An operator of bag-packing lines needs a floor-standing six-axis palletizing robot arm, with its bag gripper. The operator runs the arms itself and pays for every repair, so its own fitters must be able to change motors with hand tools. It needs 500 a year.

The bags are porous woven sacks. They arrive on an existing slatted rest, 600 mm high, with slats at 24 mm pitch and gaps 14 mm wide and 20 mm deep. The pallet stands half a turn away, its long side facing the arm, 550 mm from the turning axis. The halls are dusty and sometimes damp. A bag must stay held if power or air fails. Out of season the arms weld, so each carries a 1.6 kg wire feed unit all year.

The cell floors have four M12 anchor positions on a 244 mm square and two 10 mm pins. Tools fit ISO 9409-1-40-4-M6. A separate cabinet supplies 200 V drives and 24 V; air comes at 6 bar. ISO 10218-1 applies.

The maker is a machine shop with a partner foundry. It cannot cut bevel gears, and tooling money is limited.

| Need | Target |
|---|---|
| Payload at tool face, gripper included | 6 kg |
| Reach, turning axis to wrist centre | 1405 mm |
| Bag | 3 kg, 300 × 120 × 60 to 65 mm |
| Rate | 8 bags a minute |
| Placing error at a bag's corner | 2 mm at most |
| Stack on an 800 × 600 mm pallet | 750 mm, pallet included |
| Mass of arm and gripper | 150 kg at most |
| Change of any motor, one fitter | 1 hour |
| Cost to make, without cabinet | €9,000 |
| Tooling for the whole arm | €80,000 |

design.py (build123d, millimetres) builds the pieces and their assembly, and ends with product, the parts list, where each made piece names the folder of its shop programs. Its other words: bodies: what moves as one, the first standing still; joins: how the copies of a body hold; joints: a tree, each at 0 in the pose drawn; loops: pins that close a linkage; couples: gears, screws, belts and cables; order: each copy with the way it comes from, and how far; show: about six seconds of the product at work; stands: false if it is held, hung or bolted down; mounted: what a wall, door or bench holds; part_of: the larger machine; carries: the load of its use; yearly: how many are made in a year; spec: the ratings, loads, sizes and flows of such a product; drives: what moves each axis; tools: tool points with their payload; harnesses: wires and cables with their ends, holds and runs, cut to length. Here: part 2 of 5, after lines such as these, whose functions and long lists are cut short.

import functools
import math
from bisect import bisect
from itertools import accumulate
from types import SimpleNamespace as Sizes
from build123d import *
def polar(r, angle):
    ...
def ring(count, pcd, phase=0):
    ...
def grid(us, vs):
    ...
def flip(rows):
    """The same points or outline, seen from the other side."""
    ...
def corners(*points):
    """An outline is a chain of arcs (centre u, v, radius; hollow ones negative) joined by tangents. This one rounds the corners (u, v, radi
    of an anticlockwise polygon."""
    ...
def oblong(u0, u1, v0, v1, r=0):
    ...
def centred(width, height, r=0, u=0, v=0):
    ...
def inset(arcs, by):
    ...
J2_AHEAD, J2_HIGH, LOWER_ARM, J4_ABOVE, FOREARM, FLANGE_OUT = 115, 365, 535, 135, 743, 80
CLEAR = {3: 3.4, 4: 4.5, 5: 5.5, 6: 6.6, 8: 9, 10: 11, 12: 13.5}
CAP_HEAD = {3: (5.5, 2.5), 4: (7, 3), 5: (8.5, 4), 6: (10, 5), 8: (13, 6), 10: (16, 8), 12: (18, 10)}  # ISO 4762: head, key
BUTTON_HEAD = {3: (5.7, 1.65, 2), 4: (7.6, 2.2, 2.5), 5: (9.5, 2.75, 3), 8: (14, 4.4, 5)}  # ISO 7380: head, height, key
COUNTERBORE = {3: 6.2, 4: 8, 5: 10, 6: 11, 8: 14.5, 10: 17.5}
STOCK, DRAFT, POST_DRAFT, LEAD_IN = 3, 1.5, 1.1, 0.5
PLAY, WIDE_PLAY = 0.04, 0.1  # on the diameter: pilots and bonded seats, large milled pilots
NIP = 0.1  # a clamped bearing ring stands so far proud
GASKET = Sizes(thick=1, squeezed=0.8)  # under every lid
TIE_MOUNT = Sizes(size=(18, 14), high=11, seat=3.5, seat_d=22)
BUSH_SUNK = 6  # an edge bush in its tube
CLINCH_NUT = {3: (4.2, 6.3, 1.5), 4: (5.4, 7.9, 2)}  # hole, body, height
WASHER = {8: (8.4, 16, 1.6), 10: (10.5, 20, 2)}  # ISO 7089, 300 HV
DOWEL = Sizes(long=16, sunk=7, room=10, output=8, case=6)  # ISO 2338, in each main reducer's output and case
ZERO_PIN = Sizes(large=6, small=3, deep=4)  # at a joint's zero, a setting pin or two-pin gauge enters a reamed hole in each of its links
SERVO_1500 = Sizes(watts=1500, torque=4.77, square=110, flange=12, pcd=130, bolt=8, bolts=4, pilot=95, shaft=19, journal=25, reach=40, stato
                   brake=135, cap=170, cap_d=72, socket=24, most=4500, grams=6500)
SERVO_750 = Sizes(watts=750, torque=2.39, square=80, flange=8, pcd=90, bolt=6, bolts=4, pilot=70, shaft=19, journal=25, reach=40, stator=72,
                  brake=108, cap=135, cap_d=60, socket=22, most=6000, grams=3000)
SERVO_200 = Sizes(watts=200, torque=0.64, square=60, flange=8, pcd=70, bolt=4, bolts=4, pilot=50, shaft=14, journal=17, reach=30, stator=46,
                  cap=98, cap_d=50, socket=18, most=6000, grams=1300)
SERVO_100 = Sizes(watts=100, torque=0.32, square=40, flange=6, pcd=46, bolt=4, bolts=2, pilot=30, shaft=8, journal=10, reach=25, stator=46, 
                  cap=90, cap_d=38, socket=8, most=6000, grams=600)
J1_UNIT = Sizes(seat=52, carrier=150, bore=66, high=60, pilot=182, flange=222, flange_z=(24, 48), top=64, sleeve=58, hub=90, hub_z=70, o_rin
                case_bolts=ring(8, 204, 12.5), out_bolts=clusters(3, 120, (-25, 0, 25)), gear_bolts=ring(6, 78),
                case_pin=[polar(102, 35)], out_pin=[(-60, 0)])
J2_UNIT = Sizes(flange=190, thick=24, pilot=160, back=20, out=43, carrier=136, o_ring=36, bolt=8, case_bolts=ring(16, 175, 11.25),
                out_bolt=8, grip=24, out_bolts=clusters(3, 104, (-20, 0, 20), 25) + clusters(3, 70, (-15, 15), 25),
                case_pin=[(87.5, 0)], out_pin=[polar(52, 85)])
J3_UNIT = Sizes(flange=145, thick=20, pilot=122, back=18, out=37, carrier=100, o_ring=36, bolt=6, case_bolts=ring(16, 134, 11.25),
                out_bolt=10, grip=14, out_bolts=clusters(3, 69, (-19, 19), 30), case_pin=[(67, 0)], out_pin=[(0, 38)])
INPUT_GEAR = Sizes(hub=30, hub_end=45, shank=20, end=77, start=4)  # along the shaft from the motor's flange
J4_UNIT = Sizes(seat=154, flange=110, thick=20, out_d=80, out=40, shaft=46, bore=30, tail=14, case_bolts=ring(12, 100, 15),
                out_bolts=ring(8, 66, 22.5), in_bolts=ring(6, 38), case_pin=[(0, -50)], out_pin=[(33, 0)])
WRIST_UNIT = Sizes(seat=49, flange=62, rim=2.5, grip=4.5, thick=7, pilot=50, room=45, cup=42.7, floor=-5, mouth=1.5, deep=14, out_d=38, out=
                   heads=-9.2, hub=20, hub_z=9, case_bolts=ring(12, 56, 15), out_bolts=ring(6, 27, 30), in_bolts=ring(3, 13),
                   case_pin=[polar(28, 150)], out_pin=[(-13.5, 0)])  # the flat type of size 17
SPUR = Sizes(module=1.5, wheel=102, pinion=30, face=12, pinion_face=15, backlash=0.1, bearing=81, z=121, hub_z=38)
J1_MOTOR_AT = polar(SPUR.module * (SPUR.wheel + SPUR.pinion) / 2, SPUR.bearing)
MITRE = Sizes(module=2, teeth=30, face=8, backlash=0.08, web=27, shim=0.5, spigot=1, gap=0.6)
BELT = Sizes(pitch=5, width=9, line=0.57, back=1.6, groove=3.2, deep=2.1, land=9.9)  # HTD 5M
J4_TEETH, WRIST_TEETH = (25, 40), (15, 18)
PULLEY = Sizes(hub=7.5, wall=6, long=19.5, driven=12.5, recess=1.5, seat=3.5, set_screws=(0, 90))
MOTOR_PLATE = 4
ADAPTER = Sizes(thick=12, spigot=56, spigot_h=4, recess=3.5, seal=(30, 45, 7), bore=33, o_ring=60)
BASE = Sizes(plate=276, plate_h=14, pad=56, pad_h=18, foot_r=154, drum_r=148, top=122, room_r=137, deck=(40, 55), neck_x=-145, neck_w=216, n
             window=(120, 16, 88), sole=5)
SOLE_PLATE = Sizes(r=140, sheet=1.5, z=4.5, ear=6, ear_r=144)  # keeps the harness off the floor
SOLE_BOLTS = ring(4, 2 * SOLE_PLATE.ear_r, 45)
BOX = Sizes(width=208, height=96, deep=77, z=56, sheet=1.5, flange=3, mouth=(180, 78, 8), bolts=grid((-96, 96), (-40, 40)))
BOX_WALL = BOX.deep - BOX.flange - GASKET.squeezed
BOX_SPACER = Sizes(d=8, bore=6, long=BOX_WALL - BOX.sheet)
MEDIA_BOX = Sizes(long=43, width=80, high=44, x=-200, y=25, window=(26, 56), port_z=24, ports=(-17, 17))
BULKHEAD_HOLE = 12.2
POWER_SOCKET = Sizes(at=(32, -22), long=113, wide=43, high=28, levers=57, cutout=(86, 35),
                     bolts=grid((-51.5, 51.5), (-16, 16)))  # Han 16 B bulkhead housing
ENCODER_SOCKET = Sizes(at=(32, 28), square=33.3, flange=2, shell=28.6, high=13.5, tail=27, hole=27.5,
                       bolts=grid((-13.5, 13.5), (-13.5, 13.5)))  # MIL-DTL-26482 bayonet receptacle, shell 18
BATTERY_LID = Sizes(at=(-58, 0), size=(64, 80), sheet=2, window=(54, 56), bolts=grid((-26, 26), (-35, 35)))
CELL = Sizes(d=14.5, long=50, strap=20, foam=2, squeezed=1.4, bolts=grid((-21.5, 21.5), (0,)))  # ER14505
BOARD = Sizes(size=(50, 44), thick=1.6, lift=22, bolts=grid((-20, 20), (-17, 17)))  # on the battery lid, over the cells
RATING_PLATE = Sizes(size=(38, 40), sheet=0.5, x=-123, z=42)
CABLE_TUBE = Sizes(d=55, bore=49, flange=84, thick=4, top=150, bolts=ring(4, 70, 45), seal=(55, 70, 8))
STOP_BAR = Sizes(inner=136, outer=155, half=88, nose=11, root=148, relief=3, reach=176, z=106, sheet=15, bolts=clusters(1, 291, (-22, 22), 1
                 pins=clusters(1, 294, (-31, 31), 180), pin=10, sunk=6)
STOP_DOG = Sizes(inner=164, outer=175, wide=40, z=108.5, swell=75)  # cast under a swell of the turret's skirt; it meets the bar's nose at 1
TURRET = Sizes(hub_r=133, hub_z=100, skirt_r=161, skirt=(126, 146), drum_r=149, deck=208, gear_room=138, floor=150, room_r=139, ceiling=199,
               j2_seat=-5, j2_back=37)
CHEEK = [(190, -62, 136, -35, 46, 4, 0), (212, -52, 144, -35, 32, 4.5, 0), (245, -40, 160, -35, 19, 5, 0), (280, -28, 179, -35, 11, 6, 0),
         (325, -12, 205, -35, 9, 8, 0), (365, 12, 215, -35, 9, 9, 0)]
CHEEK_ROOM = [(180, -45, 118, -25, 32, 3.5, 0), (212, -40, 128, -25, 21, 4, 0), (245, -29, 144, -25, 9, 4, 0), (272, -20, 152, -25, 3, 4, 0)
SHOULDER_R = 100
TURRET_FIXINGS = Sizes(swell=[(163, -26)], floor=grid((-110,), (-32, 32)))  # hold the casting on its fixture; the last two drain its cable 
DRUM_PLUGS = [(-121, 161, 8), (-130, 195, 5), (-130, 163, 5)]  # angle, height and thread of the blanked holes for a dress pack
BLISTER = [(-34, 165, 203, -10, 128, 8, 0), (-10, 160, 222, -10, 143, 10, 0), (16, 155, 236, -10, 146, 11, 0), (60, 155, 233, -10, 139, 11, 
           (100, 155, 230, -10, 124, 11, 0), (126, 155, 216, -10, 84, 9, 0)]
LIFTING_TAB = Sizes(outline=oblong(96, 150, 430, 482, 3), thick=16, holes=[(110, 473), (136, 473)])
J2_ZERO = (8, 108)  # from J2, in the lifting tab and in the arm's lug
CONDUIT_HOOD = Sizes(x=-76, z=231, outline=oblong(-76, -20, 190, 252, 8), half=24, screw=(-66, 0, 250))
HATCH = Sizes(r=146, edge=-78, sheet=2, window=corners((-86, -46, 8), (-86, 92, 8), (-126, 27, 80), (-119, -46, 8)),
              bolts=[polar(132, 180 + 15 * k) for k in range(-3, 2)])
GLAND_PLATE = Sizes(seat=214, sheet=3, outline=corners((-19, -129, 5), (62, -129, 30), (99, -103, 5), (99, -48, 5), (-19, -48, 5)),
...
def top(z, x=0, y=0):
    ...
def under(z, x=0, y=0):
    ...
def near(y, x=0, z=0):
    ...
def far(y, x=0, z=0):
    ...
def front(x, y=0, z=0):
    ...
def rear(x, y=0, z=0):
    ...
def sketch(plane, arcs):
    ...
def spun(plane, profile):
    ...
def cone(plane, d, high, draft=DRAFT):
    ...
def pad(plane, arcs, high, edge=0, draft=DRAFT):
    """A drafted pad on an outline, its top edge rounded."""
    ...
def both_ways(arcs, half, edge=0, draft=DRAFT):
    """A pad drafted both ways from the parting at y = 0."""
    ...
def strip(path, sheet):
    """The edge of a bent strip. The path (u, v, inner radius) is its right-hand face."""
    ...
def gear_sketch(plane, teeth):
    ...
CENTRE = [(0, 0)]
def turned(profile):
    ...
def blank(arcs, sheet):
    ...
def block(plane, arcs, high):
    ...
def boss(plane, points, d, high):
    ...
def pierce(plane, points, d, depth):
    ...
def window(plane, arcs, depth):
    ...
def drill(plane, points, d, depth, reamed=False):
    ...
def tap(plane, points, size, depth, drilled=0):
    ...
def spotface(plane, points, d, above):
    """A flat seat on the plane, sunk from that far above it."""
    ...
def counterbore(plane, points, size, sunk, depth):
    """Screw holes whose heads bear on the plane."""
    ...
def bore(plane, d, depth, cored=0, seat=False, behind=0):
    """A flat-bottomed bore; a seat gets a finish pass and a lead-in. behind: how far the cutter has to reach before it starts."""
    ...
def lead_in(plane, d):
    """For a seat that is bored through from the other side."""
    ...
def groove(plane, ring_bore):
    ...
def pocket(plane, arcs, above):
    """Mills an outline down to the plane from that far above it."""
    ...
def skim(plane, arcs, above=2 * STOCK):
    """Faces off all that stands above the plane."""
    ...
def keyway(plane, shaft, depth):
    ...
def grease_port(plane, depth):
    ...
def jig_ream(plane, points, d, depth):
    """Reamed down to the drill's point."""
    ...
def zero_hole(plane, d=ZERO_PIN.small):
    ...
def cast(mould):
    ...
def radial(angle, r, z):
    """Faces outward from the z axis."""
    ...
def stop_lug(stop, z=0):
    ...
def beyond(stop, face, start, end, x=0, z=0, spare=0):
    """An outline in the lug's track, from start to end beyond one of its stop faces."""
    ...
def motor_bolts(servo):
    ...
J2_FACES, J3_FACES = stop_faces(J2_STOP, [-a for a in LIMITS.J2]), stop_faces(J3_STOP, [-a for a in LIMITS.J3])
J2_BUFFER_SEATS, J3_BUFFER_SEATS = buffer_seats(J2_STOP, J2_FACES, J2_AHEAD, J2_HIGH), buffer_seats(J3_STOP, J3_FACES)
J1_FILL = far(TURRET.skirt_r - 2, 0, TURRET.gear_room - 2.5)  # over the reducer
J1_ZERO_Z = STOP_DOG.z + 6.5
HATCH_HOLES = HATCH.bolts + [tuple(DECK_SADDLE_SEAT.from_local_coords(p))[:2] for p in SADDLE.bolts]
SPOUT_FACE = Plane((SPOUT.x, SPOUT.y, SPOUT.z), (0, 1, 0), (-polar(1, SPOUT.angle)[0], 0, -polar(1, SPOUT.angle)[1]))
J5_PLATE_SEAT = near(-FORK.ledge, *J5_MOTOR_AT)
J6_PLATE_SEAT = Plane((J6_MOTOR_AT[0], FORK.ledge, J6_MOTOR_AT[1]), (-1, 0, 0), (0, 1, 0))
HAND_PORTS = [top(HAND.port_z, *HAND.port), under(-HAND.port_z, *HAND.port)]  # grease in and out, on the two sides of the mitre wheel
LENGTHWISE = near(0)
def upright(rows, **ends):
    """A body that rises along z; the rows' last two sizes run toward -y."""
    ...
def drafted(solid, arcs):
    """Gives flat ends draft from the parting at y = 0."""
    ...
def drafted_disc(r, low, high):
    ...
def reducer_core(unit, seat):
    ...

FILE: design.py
@functools.cache
def turret_mould():
    t = TURRET
    steps = ((t.hub_r, t.hub_z - 5, t.floor), (t.skirt_r, t.skirt[0] - 1, t.skirt[1] + 2), (t.drum_r + 8, t.floor - 10, t.skirt[1] + 9),
             (t.drum_r, t.floor - 5, t.deck + 4))
    dog = STOP_DOG
    drum = Part() + [drafted_disc(*step) for step in steps] + Pos(dog.outer - dog.swell, 0) * drafted_disc(dog.swell, t.skirt[0], t.skirt[1] + 1)
    drum += both_ways(oblong(dog.inner, dog.outer + 0.5, dog.z, t.skirt[1] - 4, 2), dog.wide / 2)
    mx, my = J1_MOTOR_AT
    well = Solid.make_loft([sketch(far(y), flip(oblong(mx - t.well / 2 - g, mx + t.well / 2 + g, t.floor + 5 - g, 260, 6))).outer_wire()
                            for y, g in ((t.j2_back - 1, 0), (180, 4))])
    shoulder = spun(far(0, J2_AHEAD, J2_HIGH), [(0, t.j2_seat - 6), (SHOULDER_R, t.j2_seat - 6, 3), (SHOULDER_R + 1, 0),
                                                (SHOULDER_R - 0.5, t.j2_back + 2, 12), (0, t.j2_back + 2)])
    gx, gy, gz = MOTOR_GLAND
    motor_pad = pad(far(t.j2_back), flip(centred(t.well - 10, 24, 4, mx, t.floor - 2)), my + 58 - t.j2_back, draft=1.1)
    blister = body(BLISTER, at=LENGTHWISE)
    outer = (drum + motor_pad).cut(well).fuse(upright(CHEEK, draft=3)).fuse(shoulder).fuse(blister).fuse(
        both_ways(LIFTING_TAB.outline, LIFTING_TAB.thick / 2), both_ways(CONDUIT_HOOD.outline, CONDUIT_HOOD.half, 5),
        cone(far(70, gx, gz), 44, gy - 68))
    s = J2_STOP
    for face in J2_FACES:
        outer = outer.fuse(pad(near(0), beyond(s, face, 4, s.buffer + s.post + 1, J2_AHEAD, J2_HIGH, 1), -s.seat_y),
                           pad(near(s.seat_y), beyond(s, face, s.buffer, s.buffer + s.post, J2_AHEAD, J2_HIGH), s.seat_y - s.post_y))
    room = spun(top(0), [(0, t.floor + 1), (t.room_r, t.floor + 1, 6), (t.room_r, t.ceiling, 6), (0, t.ceiling + 2)])
    room = room.cut(pad(top(t.floor - 5), oblong(mx - t.well / 2 - 11, mx + t.well / 2 + 11, t.j2_back - 9, 200, 12), 70, draft=0))
    gear_room = spun(top(0), [(0, 58), (87, 61), (87, t.gear_room - STOCK, 4), (26, t.gear_room - STOCK), (26, t.floor + 5), (0, t.floor + 5)])
    hood = pad(near(15), oblong(CONDUIT_HOOD.x + 9, -15, 185, 245, 8), 30, draft=0)
    hatch = drafted_disc(*steps[-1]) & pad(top(t.ceiling - 5), HATCH.window, 30, draft=0)
    hand_hole = pad(top(t.ceiling - 5), GLAND_PLATE.window, GLAND_PLATE.seat - t.ceiling + 8, draft=0)
    recess = (Part() + pad(top(GLAND_PLATE.seat + 2), BLISTER_WELL, 30, draft=0) + hand_hole) & blister
    j2 = reducer_core(J2_UNIT, near(t.j2_seat, J2_AHEAD, J2_HIGH))
    return Sizes(outer=outer, cores=[room.fuse(gear_room, hood, hatch, recess).fuse(upright(CHEEK_ROOM)), j2], prints=[gear_room, j2])


def make_turret():
    t, mould = TURRET, turret_mould()
    j2_near, j2_far = near(t.j2_seat, J2_AHEAD, J2_HIGH), far(t.j2_back, J2_AHEAD, J2_HIGH)
    motor_seat = top(t.floor, *J1_MOTOR_AT)
    with BuildPart() as turret:
        cast(mould)
        skim(under(t.hub_z), centred(2 * t.hub_r + 4, 2 * t.hub_r + 4))
        bore(under(t.hub_z), J1_UNIT.pilot, t.gear_room - t.hub_z, cored=40, seat=True)
        bore(under(t.gear_room), CABLE_TUBE.seal[1], CABLE_TUBE.seal[2], cored=48, seat=True)
        bore(under(t.gear_room + CABLE_TUBE.seal[2]), CABLE_TUBE.d + 3, 7, cored=48)
        tap(under(t.hub_z), flip(J1_UNIT.case_bolts), 8, 18)
        drill(under(t.skirt[0]), flip(TURRET_FIXINGS.swell), 6, 22)
        drill(under(t.hub_z), TURRET_FIXINGS.floor, 6, t.floor - t.hub_z + 2)
        drill(under(t.hub_z), flip(J1_UNIT.case_pin), DOWEL.case, DOWEL.sunk, reamed=True)
        drill(front(STOP_DOG.outer + 1, 0, J1_ZERO_Z), CENTRE, ZERO_PIN.large, STOP_DOG.outer - STOP_DOG.inner + 2, reamed=True)
        pocket(motor_seat, centred(SERVO_1500.square + 1.6, SERVO_1500.square + 1.6, 6), 7)
        bore(motor_seat, ADAPTER.spigot, 40, seat=True)
        tap(motor_seat, motor_bolts(SERVO_1500), 8, 15)  # two open into the gear room: their screws take thread sealant
        pocket(top(t.deck), oblong(-t.drum_r - 12, HATCH.edge + 1, -140, 140, 11), 6)
        tap(top(t.deck), HATCH_HOLES, 5, 16)
        spotface(top(t.deck), [DECK_PLUG.at], DECK_PLUG.d + 2, 5)
        tap(top(t.deck), [DECK_PLUG.at], DECK_PLUG.thread, 13)
        pocket(top(GLAND_PLATE.seat), inset(GLAND_PLATE.outline, -1.5), STOCK)
        tap(top(GLAND_PLATE.seat), GLAND_PLATE.bolts, 5, 10)
        bore(j2_near.offset(12), J2_UNIT.flange + 2, 12, cored=140)
        bore(j2_near, J2_UNIT.pilot, J2_UNIT.back + 1, seat=True)
        bore(j2_near.offset(-J2_UNIT.back - 1), ADAPTER.spigot, 24)
        tap(j2_near, J2_UNIT.case_bolts, 8, 18)
        drill(j2_near, J2_UNIT.case_pin, DOWEL.case, DOWEL.sunk, reamed=True)
        drill(near(-LIFTING_TAB.thick / 2, J2_AHEAD, J2_HIGH), [J2_ZERO], ZERO_PIN.large, LIFTING_TAB.thick + 1, reamed=True)
        drill(near(-LIFTING_TAB.thick / 2), LIFTING_TAB.holes, CLEAR[8], LIFTING_TAB.thick + 1)
        bore(j2_far.offset(2), 2 * SHOULDER_R - 20, 2, cored=44)
        lead_in(j2_far, ADAPTER.spigot)
        tap(j2_far, motor_bolts(SERVO_1500), 8, 13)
        tap(j2_far, [(68, 0)], 6, 24)
        spotface(far(MOTOR_GLAND[1], *MOTOR_GLAND[::2]), CENTRE, 44, 4)
        tap(far(MOTOR_GLAND[1], *MOTOR_GLAND[::2]), CENTRE, 25, 12)
        drill(far(MOTOR_GLAND[1] - 12, *MOTOR_GLAND[::2]), CENTRE, 22, 34)
        tap(rear(CONDUIT_HOOD.x, 0, CONDUIT_HOOD.z), CENTRE, 20, 13)
        spotface(top(CONDUIT_HOOD.screw[2]), [CONDUIT_HOOD.screw[:2]], 12, 3)
        tap(top(CONDUIT_HOOD.screw[2]), [CONDUIT_HOOD.screw[:2]], 6, 7.5)
        grease_port(J1_FILL, 41)
        for seat in J2_BUFFER_SEATS:
            tap(seat, CENTRE, 5, 14)
        for angle, z, size in DRUM_PLUGS:
            tap(radial(angle, t.drum_r, z), CENTRE, size, 13)
    return turret.part


def scoop(s):
    """The open hollow in which the harness crosses a boss; its core stands out of the arm as a print."""
    solid = pad(near(-s.floor), s.outline, 150 - s.floor, draft=1.2)
    return solid.fillet(7, solid.faces().sort_by(Axis.Y)[-1].edges())


@functools.cache
def lower_arm_mould():
    root = 2 - ARM_ROWS[0][6]
    outer = upright(ARM_ROWS, **ARM_ENDS).fuse(*[pad(far(root), flip(stop_lug(s, z)), s.lug_y - root, draft=POST_DRAFT)
                                                 for s, z in ((J2_STOP, 0), (J3_STOP, LOWER_ARM))])
    return Sizes(outer=outer, cores=[upright(ARM_TUNNEL).fuse(scoop(LOWER_SCOOP), scoop(UPPER_SCOOP))])


def make_lower_arm():
    mould = lower_arm_mould()
    with BuildPart() as arm:
        cast(mould)
        for unit, z, seat, floor in ((J2_UNIT, 0, TURRET.j2_seat, LOWER_SCOOP.floor), (J3_UNIT, LOWER_ARM, ELBOW.j3_seat, UPPER_SCOOP.floor)):
            face = seat - unit.out
            bore(far(face + 6, 0, z), unit.pilot + 6, 4)
            bore(far(face + 2, 0, z), unit.carrier, 2, seat=True)
            drill(far(face, 0, z), flip(unit.out_pin), DOWEL.output, DOWEL.sunk, reamed=True)
            spotface(near(face - unit.grip, 0, z), unit.out_bolts, WASHER[unit.out_bolt][1] + 0.5, floor + face - unit.grip + 1)
            drill(near(face - unit.grip, 0, z), unit.out_bolts, CLEAR[unit.out_bolt], unit.grip + 1)
            spotface(near(5 - floor, 0, z), CENTRE, COUNTERBORE[8], 6)
            tap(near(5 - floor, 0, z), CENTRE, 6, 12, floor + face - 4)
        for x, z, _ in ARM_SADDLES:
            pocket(near(ARM_FACE, x, z), centred(SADDLE.long + 6, SADDLE.width + 8, 6), 3)
            tap(near(ARM_FACE, x, z), SADDLE.bolts, 5, 13)
        for x, z, floor in ARM_FIXINGS:
            drill(near(-floor, x, z), CENTRE, 8, 39)
        for x, z, floor in ARM_TIES:
            spotface(near(1 - floor, x, z), CENTRE, TIE_MOUNT.seat_d, 7)
            tap(near(1 - floor, x, z), CENTRE, 4, 6.5)
        drill(far(J2_STOP.lug_y, *J2_ZERO), CENTRE, ZERO_PIN.large, 10, reamed=True)
        zero_hole(rear(ARM_ROWS[-1][1], -ARM_ROWS[-1][6], LOWER_ARM))
    return arm.part


@functools.cache
def elbow_mould():
    e = ELBOW
    slanted = near(0).rotated((0, -e.neck_angle, 0))
    neck, neck_room = body(NECK, start=(80, "z"), at=slanted), body(NECK_ROOM, at=slanted).fuse(both_ways(oblong(110, 136, 62, 108, 6), 24))
    hood = pad(near(0), HOOD, e.hood, e.hood_edge).cut(pad(top(0), [(30, -150, 0), (e.rear - 1, -150, 0), (e.rear - 4.5, 5, 0), (30, 5, 0)],
                                                           250, draft=0))
    outer = spun(front(0, 0, J4_ABOVE), ROLL_DRUM).fuse(hood).fuse(neck)
    s = J3_STOP
    for face in J3_FACES:
        seat = beyond(Sizes(r=(s.root, s.r[1])), face, 4, s.buffer + s.post + 1, spare=1)
        relief = pad(near(s.seat_y), beyond(s, face, 0, s.buffer + 2, spare=2), 5, draft=-30)
        outer = outer.cut(relief).fuse(pad(near(0), seat, -s.seat_y, draft=POST_DRAFT).fuse(
            pad(far(0), flip(seat), 8), pad(near(s.seat_y), beyond(s, face, s.buffer, s.buffer + s.post), s.seat_y - s.post_y, draft=POST_DRAFT)))
    rear_print = both_ways(oblong(e.rear - 28, e.rear + 2, 94, 205, 5), 112)
    room = pad(front(e.rear - 10), BELT_ROOM, e.wall - e.rear + 10, draft=0).fuse(pad(near(-64), HOOD_ROOM, e.hood - 71, 10),
            pad(near(-30), oblong(108, e.wall - 1, 97, 130, 8), 40, draft=0))
    j3, (my, mz) = reducer_core(J3_UNIT, near(e.j3_seat)), J4_MOTOR_AT
    ledges = [pad(front(e.pad - 2, my, J4_ABOVE + mz), arcs, 70, draft=0) for arcs in (oblong(-70, -31, -25, 21, 6), oblong(21, 37, 32, 64, 6))]
    ledges.append(pad(front(e.tube_pad - 2, 0, J4_ABOVE), oblong(47, 80, -17, 25, 5), 40, draft=0))
    nose = spun(front(0, 0, J4_ABOVE), [(0, e.wall - 5), (22, e.wall - 5), (22, J4_UNIT.seat + STOCK), (52, J4_UNIT.seat + STOCK, 3),
                                        (52, e.nose + 28), (0, e.nose + 34)])
    return Sizes(outer=outer, cores=[room.cut(*ledges).fuse(nose, neck_room), j3], prints=[rear_print, nose, j3], drop_print=rear_print)


def make_elbow_housing():
    e, mould = ELBOW, elbow_mould()
    motor_pad = rear(e.pad, J4_MOTOR_AT[0], J4_ABOVE + J4_MOTOR_AT[1])
    with BuildPart() as elbow:
        cast(mould)
        bore(near(e.j3_seat - 17), J3_UNIT.flange + 3, 17, cored=100)
        bore(near(e.j3_seat), J3_UNIT.pilot, J3_UNIT.back + 2, seat=True)
        bore(near(e.j3_seat + J3_UNIT.back + 2), ADAPTER.spigot, 25)
        tap(near(e.j3_seat), J3_UNIT.case_bolts, 6, 17)
        drill(near(e.j3_seat), J3_UNIT.case_pin, DOWEL.case, DOWEL.sunk, reamed=True)
        for seat in J3_BUFFER_SEATS:
            tap(seat, CENTRE, 5, 14)
        pocket(far(e.j3_back), flip(corners((-95, -95, 12), (48, -95, 12), (48, 48, 12), (18, 95, 12), (-95, 95, 12))), 14)
        lead_in(far(e.j3_back), ADAPTER.spigot)
        tap(far(e.j3_back), motor_bolts(SERVO_750), 6, 13)
        tap(far(e.j3_back), flip(FEEDER.bolts), 6, 13)
        tap(far(e.j3_back), [(0, 52)], 6, 23)
        bore(front(e.nose + 22, 0, J4_ABOVE), HUB.skirt_d + 8, 22, cored=90)
        bore(front(e.nose, 0, J4_ABOVE), J4_UNIT.flange, e.nose - J4_UNIT.seat, cored=40, seat=True)
        bore(front(J4_UNIT.seat, 0, J4_ABOVE), J4_UNIT.shaft + 4, 12, cored=40)
        tap(front(J4_UNIT.seat, 0, J4_ABOVE), J4_UNIT.case_bolts, 4, 12)
        drill(front(J4_UNIT.seat, 0, J4_ABOVE), J4_UNIT.case_pin, 4, 5, reamed=True)
        pocket(rear(e.rear), flip(oblong(-140, 92, 85, 225, 11)), 5)
        tap(rear(e.rear), flip(BELT_LID.lower_bolts + BELT_LID.upper_bolts), 3, 8)
        for arcs in (oblong(-48.5, -26, -31, 27, 6), oblong(16, 43, 26, 47, 6)):
            pocket(motor_pad, flip(arcs), e.pad - e.rear)
        tap(motor_pad, flip(J4_PLATE.slots), 4, 11)
        pocket(rear(e.tube_pad, 0, J4_ABOVE), flip(oblong(41, 61, -19, 27, 6)), e.tube_pad - e.rear)
        tap(rear(e.tube_pad, 0, J4_ABOVE), flip(GUIDE.bolts), 4, 9)
        drill(rear(e.tube_pad, 0, J4_ABOVE), flip(GUIDE.pins), 4, 6, reamed=True)
        zero_hole(rear(NECK[0][0], -8))
        zero_hole(top(J4_ABOVE + e.crown[1], e.crown[0]))
        bore(SPOUT_FACE.offset(4), 46, 4)
        tap(SPOUT_FACE, CENTRE, 32, 12)
    return elbow.part


def nearest_side(y, z):
    return Vector(0, y, 0) if abs(y) > abs(z) else Vector(0, 0, z)


@functools.cache
def forearm_mould():
    outer = drafted(body(FOREARM_ROWS, at=LENGTHWISE), oblong(HUB.face - 2.7, WRIST_JOINT.x + 2.7, -80, 80))
    return Sizes(outer=outer + both_ways(inset(FOREARM_PAD.outline, -1), FOREARM_PAD.y), cores=[body(FOREARM_ROOM, at=LENGTHWISE)])


def make_forearm():
    mould, p, lid = forearm_mould(), SCREW_POCKET, FOREARM_LID
    with BuildPart() as forearm:
        cast(mould)
        skim(rear(HUB.face), centred(110, 110), STOCK + 1)
        bore(rear(HUB.face), HUB.spigot, 4, cored=34, seat=True)
        skim(front(WRIST_JOINT.x), centred(110, 110), STOCK + 1)
        for x, bolts in ((HUB.face + p.flange, HUB.bolts), (WRIST_JOINT.x - p.flange - p.long, WRIST_JOINT.bolts)):
            for y, z in bolts:
                out = nearest_side(y, z)
                pocket(Plane((x, y, z), (1, 0, 0), out).offset(-p.under), oblong(0, p.long, -p.wide / 2, p.wide / 2, 3.2), 54 - out.length + p.under)
        drill(rear(HUB.face), flip(HUB.bolts), CLEAR[5], p.flange + 1)
        drill(front(WRIST_JOINT.x), WRIST_JOINT.bolts, CLEAR[5], p.flange + 1)
        tap(front(WRIST_JOINT.x), WRIST_JOINT.chin_bolts, 5, 9.5)
        drill(front(WRIST_JOINT.x), WRIST_JOINT.dowels, 4, 6, reamed=True)
        pocket(front(WRIST_JOINT.x - 14), WRIST_JOINT.wire_way, 14)
        drill(rear(HUB.face), J4_UNIT.out_pin, 4, 7, reamed=True)
        pocket(top(lid.z), lid.seat, 9)
        pocket(top(lid.z - lid.deep), lid.window, lid.deep)
        tap(top(lid.z), lid.bolts, 3, 13)
        spotface(top(FOREARM_TIE[1] - 1, FOREARM_TIE[0]), CENTRE, 22, 3)
        tap(under(-34, FOREARM_TIE[0]), CENTRE, 4, 10)
    return forearm.part


@functools.cache
def wrist_fork_mould():
    f, arm = FORK, FORK_ARM
    outer = both_ways(inset(WRIST_OUTLINE, -1.2), f.face + 2,
                      draft=1.2).fuse(drafted(body(CHIN, at=LENGTHWISE), oblong(WRIST_JOINT.x - 2.7, FOREARM, -80, 80)))
    tray = pad(far(-f.face - 2), flip(inset(WRIST_OUTLINE, f.rim)), f.face + 2 - f.floor,
               draft=3).cut(*[cone(near(1 - f.floor, *p), 10, 12, 3) for p in COVER.bolts])
    tray = tray.cut(pad(near(1 - f.floor), oblong(arm.start, arm.tip + 2, -60, 80), arm.floor - f.floor + 1, 2, 3))
    box = pad(near(37), oblong(*f.box, *f.box_z, 6), 74, draft=0)
    windows = [both_ways(centred(f.window[0] + 2, f.window[1] + 2, 5, *at), f.face + 20, draft=1.1) for at in (J5_MOTOR_AT, J6_MOTOR_AT)]
    windows += [both_ways(oblong(x - 7, x + 7, f.box_z[0] + 1.5, z, 4), f.face + 18, draft=1.1) for x, z in (J5_MOTOR_AT, J6_MOTOR_AT)]
    side = [(f.front + 0.8, -arm.root, 8), (arm.tip, -f.inner, 20), (FOREARM + 70, -f.inner, 0)]
    gap = (Part() + both_ways(oblong(f.front - 10, FOREARM + 60, -60, 80, 8), f.face)) & pad(top(-70), corners((f.front, 0, 0), *side, *flip(side)),
                                                                                             160, draft=0)
    return Sizes(outer=outer.cut(tray, tray.mirror(Plane.XZ)), cores=[box.fuse(*windows), gap.solid()])


def make_wrist_fork():
    f, mould, unit = FORK, wrist_fork_mould(), WRIST_UNIT
    with BuildPart() as fork:
        cast(mould)
        for side, way, seen, seat in ((near, -1, list, J5_PLATE_SEAT), (far, 1, flip, J6_PLATE_SEAT)):
            skim(side(way * f.face), seen(oblong(484, FOREARM + 40, -40, 70)), 2)
            pocket(seat, inset(WRIST_PLATE.outline, -1.8), f.face - f.ledge)
            bore(side(way * f.face, FOREARM), unit.flange + 1, f.face - unit.seat)
            lead_in(side(way * unit.seat, FOREARM), unit.pilot)
            tap(side(way * unit.seat, FOREARM), unit.case_bolts, 3, 7)
            drill(side(way * unit.seat, FOREARM), unit.case_pin, 3, 6, reamed=True)
            tap(seat, WRIST_PLATE.slots, 3, 8)
            tap(side(way * f.face), seen(COVER.bolts), 3, 7)
        bore(far(unit.seat, FOREARM), unit.pilot, unit.seat - f.inner + 1)
        bore(far(-f.inner, FOREARM), unit.pilot, unit.seat - f.inner + 1, behind=f.face + f.inner)
        root = rear(WRIST_JOINT.x)
        skim(root, centred(124, 130), STOCK + 1)
        pocket(rear(f.box[0] + 6), flip(WRIST_JOINT.wire_way), f.box[0] + 6 - WRIST_JOINT.x)
        bore(rear(WRIST_JOINT.x, 0, TORCH_WAY.z), CAP.d, CAP.thick, seat=True)
        drill(rear(WRIST_JOINT.x, 0, TORCH_WAY.z), CENTRE, TORCH_WAY.d, 66)
        tap(root, flip(WRIST_JOINT.bolts), 5, 11.5)
        drill(root, flip(WRIST_JOINT.dowels), 4, 5, reamed=True)
        drill(root, flip(WRIST_JOINT.chin_bolts), CLEAR[5], 9)
        for y, z in WRIST_JOINT.chin_bolts:
            pocket(under(z + SCREW_POCKET.under, WRIST_JOINT.x + 8, y), oblong(0, 20, -7.5, 7.5, 3.2), 22)
        drill(front(f.front + 1, 0, LINE_WAY.z), CENTRE, LINE_WAY.d, 18)
        zero_hole(under(f.zero_z, FOREARM, -f.zero))
    return fork.part


@functools.cache
def cover_mould():
    """The cover on the right-hand side, its joint face on y = 0."""
    c = COVER
    hollow = pad(near(c.stock), inset(WRIST_OUTLINE, c.wall), c.high + c.stock - c.wall, 2,
                 2).cut(*[cone(far(-c.high, *p), 13, c.high + c.stock + 1, 3) for p in c.bolts])
    core_print = pad(far(c.stock), flip(inset(WRIST_OUTLINE, c.wall)), 15, draft=3)
    return Sizes(outer=pad(near(c.stock), WRIST_OUTLINE, c.high + c.stock, c.edge), cores=[hollow.fuse(core_print)], prints=[core_print])


@functools.cache
def left_cover_mould():
    right = cover_mould()
    return Sizes(outer=mirror(right.outer, Plane.XZ), cores=[mirror(right.cores[0], Plane.XZ)], prints=[mirror(right.prints[0], Plane.XZ)])


def wrist_cover(mould, inside, outside, way):
    seen_outside, seen_inside = (list, flip) if way < 0 else (flip, list)
    with BuildPart() as cover:
        cast(mould)
        skim(inside(0), seen_inside(oblong(484, FOREARM + 40, -44, 74)), COVER.stock)
        spotface(outside(way * COVER.seat), seen_outside(COVER.bolts), 9, COVER.high - COVER.seat + 1)
        drill(inside(0), seen_inside(COVER.bolts), CLEAR[3], COVER.seat + 0.3)
    return cover.part


def make_right_wrist_cover():
    return wrist_cover(cover_mould(), far, near, -1)


def make_left_wrist_cover():
    return wrist_cover(left_cover_mould(), near, far, 1)


@functools.cache
def wrist_body_mould():
    h = HAND
    ears = spun(far(0), [(0, -h.half - STOCK), (h.ear_r, -h.half - STOCK), (h.ear_r, h.half + STOCK), (0, h.half + STOCK)])
    barrel = spun(front(0), [(0, h.slot - 5), (h.barrel_r, h.slot - 2, 9), (h.barrel_r, h.face + STOCK), (0, h.face + STOCK)])
    draft = both_ways(oblong(-60, h.face + 2.5, -h.half - 2.5, h.half + 2.5), 50, draft=1.2).rotate(Axis.X, 90)
    slot = [pad(plane, oblong(-60, h.slot, -h.slot, h.slot, 5), 45) for plane in (top(-45), under(45))]
    r = h.room / 2 - 2.5
    core = [(0, h.wall + 2), (r, h.wall + 2, 3), (r, 75), (0, 76)]
    return Sizes(outer=((Part() + ears + barrel) & draft) - slot,
                 cores=[spun(front(0), core).fuse(spun(far(0), [(max(p[0] - 1, 0), *p[1:]) for p in core]))])

def make_wrist_body():
    h, mould, unit = HAND, wrist_body_mould(), WRIST_UNIT
    output, mouth = unit.seat - unit.out, front(h.face - NIP)
    with BuildPart() as hand:
        cast(mould)
        skim(mouth, centred(90, 90), STOCK)
        bore(mouth, h.room, h.face - NIP - h.wall)
        bore(mouth, FLANGE_BEARING[1], FLANGE_BEARING[2] - NIP, cored=h.room, seat=True)
        bore(front(h.wall), SLEEVE_SEAL[1], 9, seat=True)
        tap(mouth, h.bolts, 3, 7.5)
        skim(far(h.half), centred(80, 80), STOCK)
        bore(far(h.half), h.room - 0.4, h.half - h.wall)
        bore(far(h.half), TILT_BEARING[1] + PLAY, TILT_BEARING[2], cored=h.room - 1, seat=True)
        bore(far(h.wall), CAP.d, 7, seat=True)
        skim(near(-h.half), centred(80, 80), STOCK)
        bore(near(-h.half), unit.pilot + 2, h.half - output - 1.5)
        bore(near(-output - 1.5), unit.out_d, 1.5, seat=True)
        tap(near(-output), unit.out_bolts, 4, 11)
        drill(near(-output), unit.out_pin, 3, 4, reamed=True)
        for port in HAND_PORTS:
            spotface(port, CENTRE, 12, 6)
            tap(port, CENTRE, 6, 13)
        zero_hole(under(-h.ear_r, 0, -h.zero[1]))
        zero_hole(top(h.barrel_r, h.zero[0]))
    return hand.part


# ---- Sheet metal
def channel_path(width, deep):
    return [(-width / 2, deep, 0), (-width / 2, 0, BOX.sheet), (width / 2, 0, BOX.sheet), (width / 2, deep, 0)]


def channel_end(width, deep, windows=()):
    """The plate that is seam-welded into an open end of a channel."""
    half, t = width / 2 - BOX.sheet, BOX.sheet
    return flat_piece(corners((-half, t, t), (half, t, t), (half, deep, 0), (-half, deep, 0)), t, windows=windows)


def moved(points, by):
    return [(u + by[0], v + by[1]) for u, v in points]


BOX_NUTS = {size: [p for part in parts for p in moved(part.bolts, part.at)] for size, parts in ((4, (POWER_SOCKET, BATTERY_LID)), (3, (ENCODER_SOCKET,)))}


def make_connector_box():
    t, inside = BOX.sheet, top(BOX.sheet)
    with BuildPart() as box:
        block(near(BOX.height / 2), strip(channel_path(BOX.width, BOX_WALL), t), BOX.height)
        pierce(inside, BOX.bolts, CLEAR[5], t)
        for size, points in BOX_NUTS.items():
            pierce(inside, points, CLINCH_NUT[size][0], t)
        pierce(inside, [ENCODER_SOCKET.at], ENCODER_SOCKET.hole, t)
        window(inside, centred(*POWER_SOCKET.cutout, 2, *POWER_SOCKET.at), t)
        window(inside, centred(*BATTERY_LID.window, 2, *BATTERY_LID.at), t)
    return box.part


def make_box_top():
    return channel_end(BOX.width, BOX_WALL, [centred(*MEDIA_BOX.window[::-1], 5, MEDIA_BOX.y, MEDIA_BOX.x - BASE.neck_x + BOX.deep)])


def make_box_bottom():
    return channel_end(BOX.width, BOX_WALL)


def box_frame(sheet):
    return flat_piece(centred(BOX.width, BOX.height, 1), sheet, [(BOX.bolts, CLEAR[5])], [centred(*BOX.mouth)])


def make_box_flange():
    return box_frame(BOX.flange)


def make_box_gasket():
    return box_frame(GASKET.thick)


def make_media_box():
    m = MEDIA_BOX
    with BuildPart() as box:
        block(near(m.width / 2), strip(channel_path(m.long, m.high), BOX.sheet), m.width)
        pierce(rear(-m.long / 2, 0, m.high - m.port_z), grid(m.ports, (0,)), BULKHEAD_HOLE, BOX.sheet)
    return box.part


def make_media_box_end():
    return channel_end(MEDIA_BOX.long, MEDIA_BOX.high)


def flat_piece(arcs, sheet, holes=(), windows=()):
    with BuildPart() as plate:
        blank(arcs, sheet)
        for points, d in holes:
            pierce(top(sheet), points, d, sheet)
        for outline in windows:
            window(top(sheet), outline, sheet)
    return plate.part


def make_battery_lid():
    return flat_piece(centred(*BATTERY_LID.size, 4), BATTERY_LID.sheet, [(BATTERY_LID.bolts, CLEAR[4]), (CELL.bolts, CLEAR[3]), (BOARD.bolts, 4.2)])


def make_battery_gasket():
    lid = BATTERY_LID
    return flat_piece(centred(*lid.size, 4), GASKET.thick, [(lid.bolts, CLEAR[4])], [centred(*lid.window, 2)])


def hat_path(long, wide, high, radius, sheet):
    return [(-long / 2, 0, 0), (-wide / 2, 0, sheet), (-wide / 2, high, radius), (wide / 2, high, radius), (wide / 2, 0, sheet), (long / 2, 0, 0)]


SADDLE_PATH = hat_path(SADDLE.long, SADDLE.bore, SADDLE.high, SADDLE.bore / 2 - 1, SADDLE.sheet)
RETAINER_PATH = hat_path(52, 2 * CELL.d + 0.6, CELL.d + CELL.squeezed, 3, 1)
TINE_PATH = [(TINE.y, TINE.top, 0), (TINE.y, TINE.bottom, TINE.bend), (TINE.tip, TINE.bottom, 0)]


def make_conduit_saddle():
    with BuildPart() as saddle:
        block(near(SADDLE.width / 2), strip(SADDLE_PATH, SADDLE.sheet), SADDLE.width)
        pierce(top(SADDLE.sheet), SADDLE.bolts, CLEAR[5], SADDLE.sheet)
    return saddle.part


def make_battery_retainer():
    with BuildPart() as retainer:
        block(near(CELL.strap / 2), strip(RETAINER_PATH, 1), CELL.strap)
        pierce(top(1), CELL.bolts, CLEAR[3], 1)
    return retainer.part


def make_battery_board():
    return flat_piece(centred(*BOARD.size), BOARD.thick, [(BOARD.bolts, 3.2)])


def make_rating_plate():
    return flat_piece(centred(*RATING_PLATE.size, 2), RATING_PLATE.sheet)


def make_forearm_lid():
    return flat_piece(FOREARM_LID.outline, FOREARM_LID.sheet, [(FOREARM_LID.bolts, CLEAR[3])])


def make_forearm_gasket():
    return flat_piece(FOREARM_LID.outline, GASKET.thick, [(FOREARM_LID.bolts, CLEAR[3])], [FOREARM_LID.window])


def make_sole_plate():
    p, outline = SOLE_PLATE, []
    for angle in range(45, 360, 90):
        outline += [(0, 0, p.r), (*polar(p.r + 3.2, angle - 3.7), -3), (*polar(p.ear_r, angle), p.ear), (*polar(p.r + 3.2, angle + 3.7), -3)]
    return flat_piece(outline, p.sheet, [(SOLE_BOLTS, CLEAR[4])])


def hatch_piece(sheet, windows=()):
    half = math.sqrt(HATCH.r ** 2 - HATCH.edge ** 2)
    outline = [(HATCH.edge - 4, 6 - half, 4), (HATCH.edge - 4, half - 6, 4), (0, 0, HATCH.r - 1)]
    return flat_piece(outline, sheet, [(HATCH_HOLES, CLEAR[5])], windows)


def make_turret_hatch():
    return hatch_piece(HATCH.sheet)


def make_hatch_gasket():
    return hatch_piece(GASKET.thick, [HATCH.window])


def make_gland_plate():
    p = GLAND_PLATE
    return flat_piece(p.outline, p.sheet, [(p.bolts, CLEAR[5]), ([p.gland], SLEEVE_GLAND.thread + 0.3)])


def make_gland_plate_gasket():
    return flat_piece(GLAND_PLATE.outline, GASKET.thick, [(GLAND_PLATE.bolts, CLEAR[5])], [GLAND_PLATE.window])


def motor_plate(plate, servo, screw):
    """Slots along the belt let the motor move 1 mm each way to tension it."""
    with BuildPart() as part:
        blank(plate.outline, MOTOR_PLATE)
        pierce(top(MOTOR_PLATE), CENTRE, servo.pilot + 0.3, MOTOR_PLATE)
        for u, v in plate.slots:
            window(top(MOTOR_PLATE), [(u - 1, v, CLEAR[screw] / 2), (u + 1, v, CLEAR[screw] / 2)], MOTOR_PLATE)
        tap(top(MOTOR_PLATE), motor_bolts(servo), servo.bolt, MOTOR_PLATE + 2)
    return part.part


def make_j4_motor_plate():
    return motor_plate(J4_PLATE, SERVO_200, 4)


def make_wrist_motor_plate():
    return motor_plate(WRIST_PLATE, SERVO_100, 3)


def make_guide_bracket():
    g = GUIDE
    with BuildPart() as bracket:
        blank(g.outline, g.sheet)
        pierce(top(g.sheet), CENTRE, g.d + 0.2, g.sheet)
        pierce(top(g.sheet), g.bolts, CLEAR[4], g.sheet)
        drill(top(g.sheet), g.pins, 4, g.sheet + 1, reamed=True)
    return bracket.part


def make_pinion_shim():
    u = WRIST_UNIT
    with BuildPart() as shim:
        boss(Plane.XY, CENTRE, u.out_d - 1, MITRE.shim)
        pierce(top(MITRE.shim), u.out_bolts, CLEAR[4], MITRE.shim)
        pierce(top(MITRE.shim), u.out_pin, CLEAR[3], MITRE.shim)
    return shim.part


def make_feeder_bracket():
    f = FEEDER
    with BuildPart() as bracket:
        blank(f.bracket, f.sheet)
        pierce(top(f.sheet), f.bolts + f.feet, CLEAR[6], f.sheet)
        window(top(f.sheet), centred(f.motor_d + 2, f.motor_d + 2, 5, *f.motor), f.sheet)
        tap(top(f.sheet), [f.tie], 4, f.sheet + 2)
    return bracket.part


def make_wrist_gasket():
    with BuildPart() as gasket:
        blank(WRIST_OUTLINE, GASKET.thick)
        window(top(GASKET.thick), inset(WRIST_OUTLINE, COVER.wall), GASKET.thick)
        boss(Plane.XY, COVER.bolts, 8, GASKET.thick)
        pierce(top(GASKET.thick), COVER.bolts, CLEAR[3], GASKET.thick)
    return gasket.part


def belt_gasket(other_half):
    g, face = BELT_GASKET, top(BELT_GASKET.thick)
    with BuildPart() as gasket:
        blank(BELT_LID.outline, g.thick)
        window(top(g.thick, J4_MOTOR_AT[0], J4_ABOVE + J4_MOTOR_AT[1]), servo_section(SERVO_200), g.thick)
        for y, z, d in g.holes:
            pierce(face, [(y, z)], d, g.thick)
        pierce(face, BELT_LID.lower_bolts + BELT_LID.upper_bolts, CLEAR[3], g.thick)
        window(face, oblong(-130, 90, *other_half), g.thick)
    return gasket.part


def make_upper_belt_gasket():
    return belt_gasket((70, BELT_GASKET.split))


def make_lower_belt_gasket():
    return belt_gasket((BELT_GASKET.split, 220))


@functools.cache
def belt_lid_mould(upper):
    """The lid parts under the J4 motor, so that its upper piece lifts off the motor and the cables."""
    lid, sole, high = BELT_LID, top(-COVER.stock), BELT_LID.thick + COVER.stock
    (my, mz), half = J4_MOTOR_AT, SERVO_200.square / 2 + 1.5
    outer, notches = Part() + pad(sole, flip(lid.outline), high, lid.edge), [lid.cable_way]
    if upper:
        notches += [oblong(-80, 100, 70, lid.split + 1.5), oblong(my - half - 1, my + half + 1, 70, J4_ABOVE + mz + half, 8)]
    else:
        outer &= pad(sole, flip(oblong(-70, 100, 70, lid.split)), high + 1)
    for outline in notches:
        outer -= pad(under(lid.thick + 1), inset(outline, -0.4), high + 2)
    return Sizes(outer=outer, cores=[])


def belt_lid(mould, bolts, z_span):
    with BuildPart() as lid:
        add(mould.outer)
        skim(under(0), oblong(-126, 84, *z_span), COVER.stock)
        spotface(top(4), flip(bolts), 9, BELT_LID.thick - 4)
        drill(top(4), flip(bolts), CLEAR[3], 4.3)
    return lid.part


def make_upper_belt_lid():
    return belt_lid(belt_lid_mould(True), BELT_LID.upper_bolts, (104, 216))


def make_lower_belt_lid():
    return belt_lid(belt_lid_mould(False), BELT_LID.lower_bolts, (82, 120))


# ---- Turned and milled pieces
def sleeve(bore, d, high, z=0, edge=0.0):
    """The half section of a plain ring, with its edges broken."""
    a, b, up = bore / 2, d / 2, z + high
    return [(a, z + edge), (a + edge, z), (b - edge, z), (b, z + edge), (b, up - edge), (b - edge, up), (a + edge, up),
            (a, up - edge)] if edge else [(a, z), (b, z), (b, up), (a, up)]


def chamfered(profile, size=LEAD_IN):
    """Breaks every outside square corner of a half section."""
    out = []
    for a, b, c in zip(profile[-1:] + profile[:-1], profile, profile[1:] + profile[:1]):
        back, on = Vector(a) - Vector(b), Vector(c) - Vector(b)
        if b[0] > 2.6 and on.cross(back).Z > 0 and abs(on.normalized().dot(back.normalized())) < 0.3 and min(on.length, back.length) > 2.5 * size:
            out += [tuple(round(v, 3) for v in Vector(b) + way.normalized() * size)[:2] for way in (back, on)]
        else:
            out.append(tuple(round(v, 3) for v in b))
    return out


def make_stop_bar():
    """Its ends butt on the base's rim, and its nose stands in the way of the turret's dog."""
    s, side = STOP_BAR, STOP_BAR.nose / 2
    corner = lambda r, y, radius: (-math.sqrt(r ** 2 - y ** 2), y, radius)
    half = [corner(s.inner + 2.01, s.half - 2, 2), corner(s.outer - 1.99, s.half - 2, 2), (0, 0, s.outer), corner(s.outer - 1.99, side + 18, 2),
            (-s.root - s.relief, side + s.relief, -s.relief), (2 - s.reach, side - 2, 2)]
    with BuildPart() as bar:
        blank([*half, *flip(half), (0, 0, -s.inner)], s.sheet)
        counterbore(top(s.sheet - s.sunk), s.bolts, 8, s.sunk, s.sheet - s.sunk + 0.3)
        drill(top(s.sheet), s.pins, s.pin, s.sheet + 0.5, reamed=True)
    return bar.part


def make_cable_tube():
    c, long = CABLE_TUBE, CABLE_TUBE.top - BASE.deck[0]
    with BuildPart() as tube:
        turned(chamfered([(c.bore / 2, -c.thick), (c.flange / 2, -c.thick), (c.flange / 2, 0), ((c.d - PLAY) / 2, 0), ((c.d - PLAY) / 2, long),
                          (c.bore / 2, long)], 1))
        drill(under(-c.thick), c.bolts, CLEAR[4], c.thick + 0.3)
    return tube.part


def make_box_spacer():
    with BuildPart() as tube:
        turned(sleeve(BOX_SPACER.bore, BOX_SPACER.d, BOX_SPACER.long))
    return tube.part


def make_guide_tube():
    with BuildPart() as tube:
        turned(sleeve(GUIDE.bore, GUIDE.d, GUIDE.long))
    return tube.part


def tip_radius(teeth):
    return SPUR.module * (teeth + 2) / 2


def make_centre_gear():
    with BuildPart() as gear:
        turned(sleeve(J1_UNIT.bore, 2 * tip_radius(SPUR.wheel), SPUR.face, edge=LEAD_IN))
        extrude(gear_sketch(Plane.XY, SPUR.wheel), SPUR.face, dir=(0, 0, 1), mode=Mode.INTERSECT)
        counterbore(top(SPUR.face - 5.5), J1_UNIT.gear_bolts, 5, 5.5, SPUR.face - 5.2)
    return gear.part


def make_j1_pinion():
    r, hub, tip = SERVO_1500.shaft / 2, INPUT_GEAR.hub / 2, tip_radius(SPUR.pinion)
    with BuildPart() as pinion:
        turned(chamfered([(r, 0), (tip, 0), (tip, SPUR.pinion_face), (hub, SPUR.pinion_face), (hub, SPUR.hub_z), (r, SPUR.hub_z)]))
        extrude(gear_sketch(Plane.XY, SPUR.pinion), SPUR.hub_z, dir=(0, 0, 1), mode=Mode.INTERSECT)
        keyway(top(SPUR.hub_z), SERVO_1500.shaft, SPUR.hub_z)
    return pinion.part


def make_end_washer():
    with BuildPart() as washer:
        turned(sleeve(CLEAR[6], 28, 3))
    return washer.part


def motor_adapter(servo):
    """Centres a motor on its casting, and carries the lip seal and the O-ring that keep the grease in."""
    a, spigot = ADAPTER, (ADAPTER.spigot - WIDE_PLAY) / 2
    with BuildPart() as adapter:
        block(Plane.XY, centred(servo.square, servo.square, 7), a.thick)
        turned([(0, -a.spigot_h), (spigot - LEAD_IN, -a.spigot_h), (spigot, LEAD_IN - a.spigot_h), (spigot, 0), (0, 0)])
        bore(under(-a.spigot_h), a.seal[1], a.seal[2], seat=True)
        bore(under(a.seal[2] - a.spigot_h), a.bore, 6.5)
        groove(under(0), a.o_ring)
        bore(top(a.thick), servo.pilot, a.recess, seat=True)
        drill(top(a.thick), motor_bolts(servo), CLEAR[servo.bolt], a.thick + 0.2)
    return adapter.part


def make_large_motor_adapter():
    return motor_adapter(SERVO_1500)


def make_small_motor_adapter():
    return motor_adapter(SERVO_750)


def make_roll_hub():
    """z = 0 is the J4 reducer's output face."""
    h, out = HUB, J4_UNIT.seat + J4_UNIT.out
    back, face, spigot = h.skirt - out, h.face - out, (h.spigot - PLAY) / 2
    with BuildPart() as hub:
        turned(chamfered([(h.bore / 2, 0), (J4_UNIT.out_d / 2, 0), (J4_UNIT.out_d / 2, back), (h.skirt_d / 2, back), (h.skirt_d / 2, back + 8),
                          (h.d / 2, back + 14), (h.d / 2, face), (spigot, face), (spigot, face + 3), (h.bore / 2, face + 3)]))
        counterbore(top(face - 5), J4_UNIT.out_bolts, 4, 5, face - 4.7)
        tap(top(face), h.bolts, 5, 12)
        drill(top(face), J4_UNIT.out_pin, 4, face + 0.5, reamed=True)
        zero_hole(radial(90, h.skirt_d / 2, back + 4))
    return hub.part


def pulley_radius(teeth):
    return round(teeth * BELT.pitch / math.tau - BELT.line, 2)


def belt_grooves(teeth, z):
    rim, r = pulley_radius(teeth), BELT.groove / 2
    grooves = [[(*polar(rim - BELT.deep + r, a), r), (*polar(rim + 3, a), r)] for a in (360 * k / teeth for k in range(teeth))]
    extrude([sketch(top(z), g) for g in grooves], BELT.land, dir=(0, 0, -1), mode=Mode.SUBTRACT)


def motor_pulley(teeth, servo):
    p, rim, r = PULLEY, pulley_radius(teeth), servo.shaft / 2
    with BuildPart() as pulley:
        turned(chamfered([(r, 0), (r + p.wall, 0), (r + p.wall, p.hub), (rim + 2.5, p.hub), (rim + 2.5, p.long - BELT.land),
                          (rim, p.long - BELT.land), (rim, p.long), (r, p.long)], 0.3))
        belt_grooves(teeth, p.long)
        keyway(top(p.long), servo.shaft, p.long)
        for angle in p.set_screws:
            tap(radial(angle, r + p.wall, p.hub / 2), CENTRE, 3, 7.5)
    return pulley.part


def reducer_pulley(teeth, hub, hole, bolts, flange_at_hub=False):
    p, rim = PULLEY, pulley_radius(teeth)
    outside = [(rim + 2.5, 0), (rim + 2.5, p.driven - BELT.land), (rim, p.driven - BELT.land), (rim, p.driven)]
    if flange_at_hub:
        outside = [(r, p.driven - z) for r, z in outside[::-1]]
    with BuildPart() as pulley:
        turned(chamfered([(hole / 2, 0), *outside, (hub / 2, p.driven), (hub / 2, p.driven - p.recess), (hole / 2, p.driven - p.recess)], 0.3))
        belt_grooves(teeth, BELT.land if flange_at_hub else p.driven)
        counterbore(under(p.seat), bolts, 3, p.seat, p.driven - p.recess - p.seat + 0.2)
    return pulley.part


def make_j4_motor_pulley():
    return motor_pulley(J4_TEETH[0], SERVO_200)


def make_j4_reducer_pulley():
    return reducer_pulley(J4_TEETH[1], J4_UNIT.shaft, J4_UNIT.bore, J4_UNIT.in_bolts, flange_at_hub=True)


def make_wrist_motor_pulley():
    return motor_pulley(WRIST_TEETH[0], SERVO_100)


def make_wrist_reducer_pulley():
    return reducer_pulley(WRIST_TEETH[1], WRIST_UNIT.hub, 5, WRIST_UNIT.in_bolts)


def make_tool_flange():
    """z is measured from the wrist centre."""
    t, back = TOOL_FACE, FLANGE_SHOULDER
    tail, seat, land = SLEEVE_SEAL[0] / 2, FLANGE_BEARING[0] / 2, FLANGE_SEAL[0] / 2
    head = HAND.face + RETAINER.thick + 1
    with BuildPart() as flange:
        turned(chamfered([(t.bore / 2, HAND.slot), (tail, HAND.slot), (tail, back), (seat, back), (seat, HAND.face), (land, HAND.face), (land, head),
                          (t.collar / 2, head), (t.collar / 2, FLANGE_OUT - t.rim), (t.d / 2, FLANGE_OUT - t.rim), (t.d / 2, FLANGE_OUT),
                          (t.pilot / 2, FLANGE_OUT), (t.pilot / 2, FLANGE_OUT - 6), (t.bore / 2, FLANGE_OUT - 6)]))
        tap(top(FLANGE_OUT), t.bolts, 6, 12)
        drill(top(FLANGE_OUT), [t.pin], 6, 7, reamed=True)
        tap(under(back), t.gear_bolts, 3, 8)
        jig_ream(under(back), t.gear_pin, 4, 5)
        zero_hole(front(t.collar / 2, 0, head + 5))
    return flange.part


def make_bearing_retainer():
    r, lip = RETAINER, RETAINER.thick - FLANGE_SEAL[2]
    with BuildPart() as retainer:
        turned(chamfered([(29.5, 0), (r.d / 2, 0), (r.d / 2, r.thick), (FLANGE_SEAL[1] / 2, r.thick), (FLANGE_SEAL[1] / 2, lip), (29.5, lip)]))
        drill(top(r.thick), HAND.bolts, CLEAR[3], r.thick + 0.3)
    return retainer.part


# ---- Bag fork
def make_gripper_adapter():
    t, spigot, high = TOOL_FACE, (TOOL_FACE.pilot - PLAY) / 2, GRIP.adapter + ADAPTER_SPIGOT
    with BuildPart() as adapter:
        turned(chamfered([(0, -ADAPTER_SPIGOT), (spigot, -ADAPTER_SPIGOT), (spigot, 0), (38, 0), (38, GRIP.adapter), (0, GRIP.adapter)]))
        drill(under(0), flip(t.bolts), CLEAR[6], GRIP.adapter + 0.3)
        drill(under(0), flip([t.pin]), 6.1, GRIP.adapter + 0.3)
        pocket(under(GRIP.adapter + 0.3, 0, WIRE_SLOT.y), WIRE_SLOT.outline, high + 0.3)
        tap(under(-ADAPTER_SPIGOT, *SWIVEL.at), CENTRE, 5, high + 2)
    return adapter.part


def make_gripper_deck():
    long, wide, sheet = GRIP.deck
    with BuildPart() as deck:
        blank(centred(long, wide, 8), sheet)
        pierce(top(sheet), CENTRE, TOOL_FACE.pilot, sheet)
        pierce(top(sheet), TOOL_FACE.bolts, CLEAR[6], sheet)
        pierce(top(sheet), [TOOL_FACE.pin], 6.3, sheet)
        pierce(top(sheet), grid(GRIP.bearers, GRIP.bolts), CLEAR[4], sheet)
        pierce(top(sheet), grid(GRIP.levers, (-GRIP.pivot[0], GRIP.pivot[0])), CLEAR[4], sheet)
        window(top(sheet), centred(48, 62, 8, -72), sheet)
        window(top(sheet), centred(*VALVES.window, 6, VALVES.x), sheet)
        tap(top(sheet, VALVES.x), flip(VALVES.bolts), 3, sheet + 1.5)
        tap(top(sheet, GRIP.tie_x), CENTRE, 4, sheet + 1.5)
    return deck.part


def make_bearer():
    t, (y, z) = GRIP.bearer, GRIP.pivot
    with BuildPart() as bearer:
        blank(BEARER.outline, t)
        window(top(t), BEARER.window, t)
        drill(top(t), [(-y, z), (y, z)], GRIP.shaft + 2, t + 1, reamed=True)
        drill(top(t), BEARER.bolts, CLEAR[4], t + 0.3)
        tap(near(GRIP.adapter + GRIP.deck[2], 0, t / 2), grid(GRIP.bolts, (0,)), 4, 10)
    return bearer.part


def make_fork_lever():
    t, (y, z) = GRIP.lever, GRIP.pivot
    with BuildPart() as lever:
        blank(LEVER, t)
        drill(top(t), [GRIP.pivot], GRIP.shaft, t + 1, reamed=True)
        tap(top(t), [GRIP.pin], ROD_END.bore, t + 2)
        tap(rear(GRIP.rail_y, 0, t / 2), grid((GRIP.guard_z, GRIP.rail_z), (0,)), 4, 14)
        tap(near(z - 12, y, t / 2), CENTRE, 4, 10.5)
    return lever.part


TINE_XS = [TINE.pitch * (k - (TINE.count - 1) / 2) for k in range(TINE.count)]


def make_tine_rail():
    long, wide, thick = GRIP.rail
    with BuildPart() as rail:
        block(Plane.XY, centred(long, wide), thick)
        for x in TINE_XS:
            window(top(thick), centred(TINE.width + 0.2, wide + 2, 0, x), 1)
        tap(top(thick - 1), grid(TINE_XS, (0,)), 3, thick + 0.1)
        drill(top(thick), grid(GRIP.levers, (0,)), CLEAR[4], thick + 0.3)
    return rail.part


def make_side_guard():
    return flat_piece(centred(*GRIP.guard[:2], 3), GRIP.guard[2], [(grid(GRIP.levers, (0,)), CLEAR[4])])


def make_tine():
    with BuildPart() as tine:
        block(near(TINE.width / 2), strip(TINE_PATH, TINE.sheet), TINE.width)
        pierce(front(TINE.y, 0, GRIP.rail_z), CENTRE, CLEAR[3], TINE.sheet)
    return tine.part


def make_hold_down_pad():
    return flat_piece(centred(*PAD.size[:2], 10), PAD.size[2], [(PAD.bolts, CLEAR[4])], [centred(16, 46, 7.5, x) for x in PAD.windows])


def make_pivot_shaft():
    with BuildPart() as shaft:
        boss(top(-GRIP.shaft_long / 2), CENTRE, GRIP.shaft, GRIP.shaft_long)
    return shaft.part


def make_clevis_sleeve():
    """Holds the rod end's ball off its lever."""
    r = (ROD_END.bore + 0.2) / 2
    with BuildPart() as pin:
        turned(chamfered([(r, 0), (7, 0), (7, CLEVIS_SLEEVE - 8), (4.7, CLEVIS_SLEEVE), (r, CLEVIS_SLEEVE)], 0.3))
    return pin.part


# ---- Bought parts. Their tapped holes are rows of (plane, points, size, depth).
def tapped(rows):
    for plane, points, size, depth in rows:
        pierce(plane, points, size, depth)


def hexagon(across):
    return [(*p, 0) for p in ring(6, across / math.cos(math.pi / 6))]


def make_screw(size, long, button):
    r = size / 2
    head, high, key = BUTTON_HEAD[size] if button else (CAP_HEAD[size][0], size, CAP_HEAD[size][1])
    crown = [(head / 2, 0.2 * high), (0.42 * head, 0.65 * high), (0.25 * head, high)] if button else [(head / 2, 0.9 * high), (0.45 * head, high)]
    with BuildPart() as screw:
        turned([(0, -long), (0.8 * r, -long), (r, 0.2 * r - long), (r, 0), (head / 2, 0), *crown, (0, high)])
        window(top(high), hexagon(key), 0.55 * high)
    return screw.part


def make_set_screw(size, long):
    with BuildPart() as screw:
        turned([(0, -long), (0.38 * size, -long), (size / 2, 0.12 * size - long), (size / 2, 0), (0, 0)])
        window(top(0), hexagon(size / 2), size / 2)
    return screw.part


def make_ring(bore, d, high):
    with BuildPart() as part:
        turned(chamfered(sleeve(bore, d, high), 0.3))
    return part.part


def make_bearing_ring(bore, d, wide, outer):
    gap = 0.03 * (not outer)
    r, low, high = (bore + d) / 4 - gap, wide / 2 - 1.5 + gap, wide / 2 + 1.5 - gap
    race = [(r, 0), (r, low), (r + 1.5, low), (r + 1.5, high), (r, high), (r, wide)]
    with BuildPart() as part:
        turned(chamfered([(d / 2, 0), (d / 2, wide), *race[::-1]] if outer else [*race, (bore / 2, wide), (bore / 2, 0)], 0.3))
    return part.part


def make_nut(size, across, high):
    with BuildPart() as nut:
        block(Plane.XY, hexagon(across), high)
        pierce(top(high), CENTRE, size, high)
    return nut.part


def make_pivot_bush():
    r = GRIP.shaft / 2
    with BuildPart() as bush:
        turned([(r + 0.03, -GRIP.bearer), (r + 1, -GRIP.bearer), (r + 1, 0), (r + 3.5, 0), (r + 3.5, 1), (r + 0.03, 1)])
    return bush.part


def make_edge_bush(hole, wall):
    r, lip, high = hole / 2, hole / 2 + wall + 0.7, BUSH_SUNK + 2
    with BuildPart() as bush:
        turned([(r - 0.3, 0), (r, 0), (r, BUSH_SUNK), (lip, BUSH_SUNK), (lip, high), (r - wall, high, 2.2 * wall)])
    return bush.part
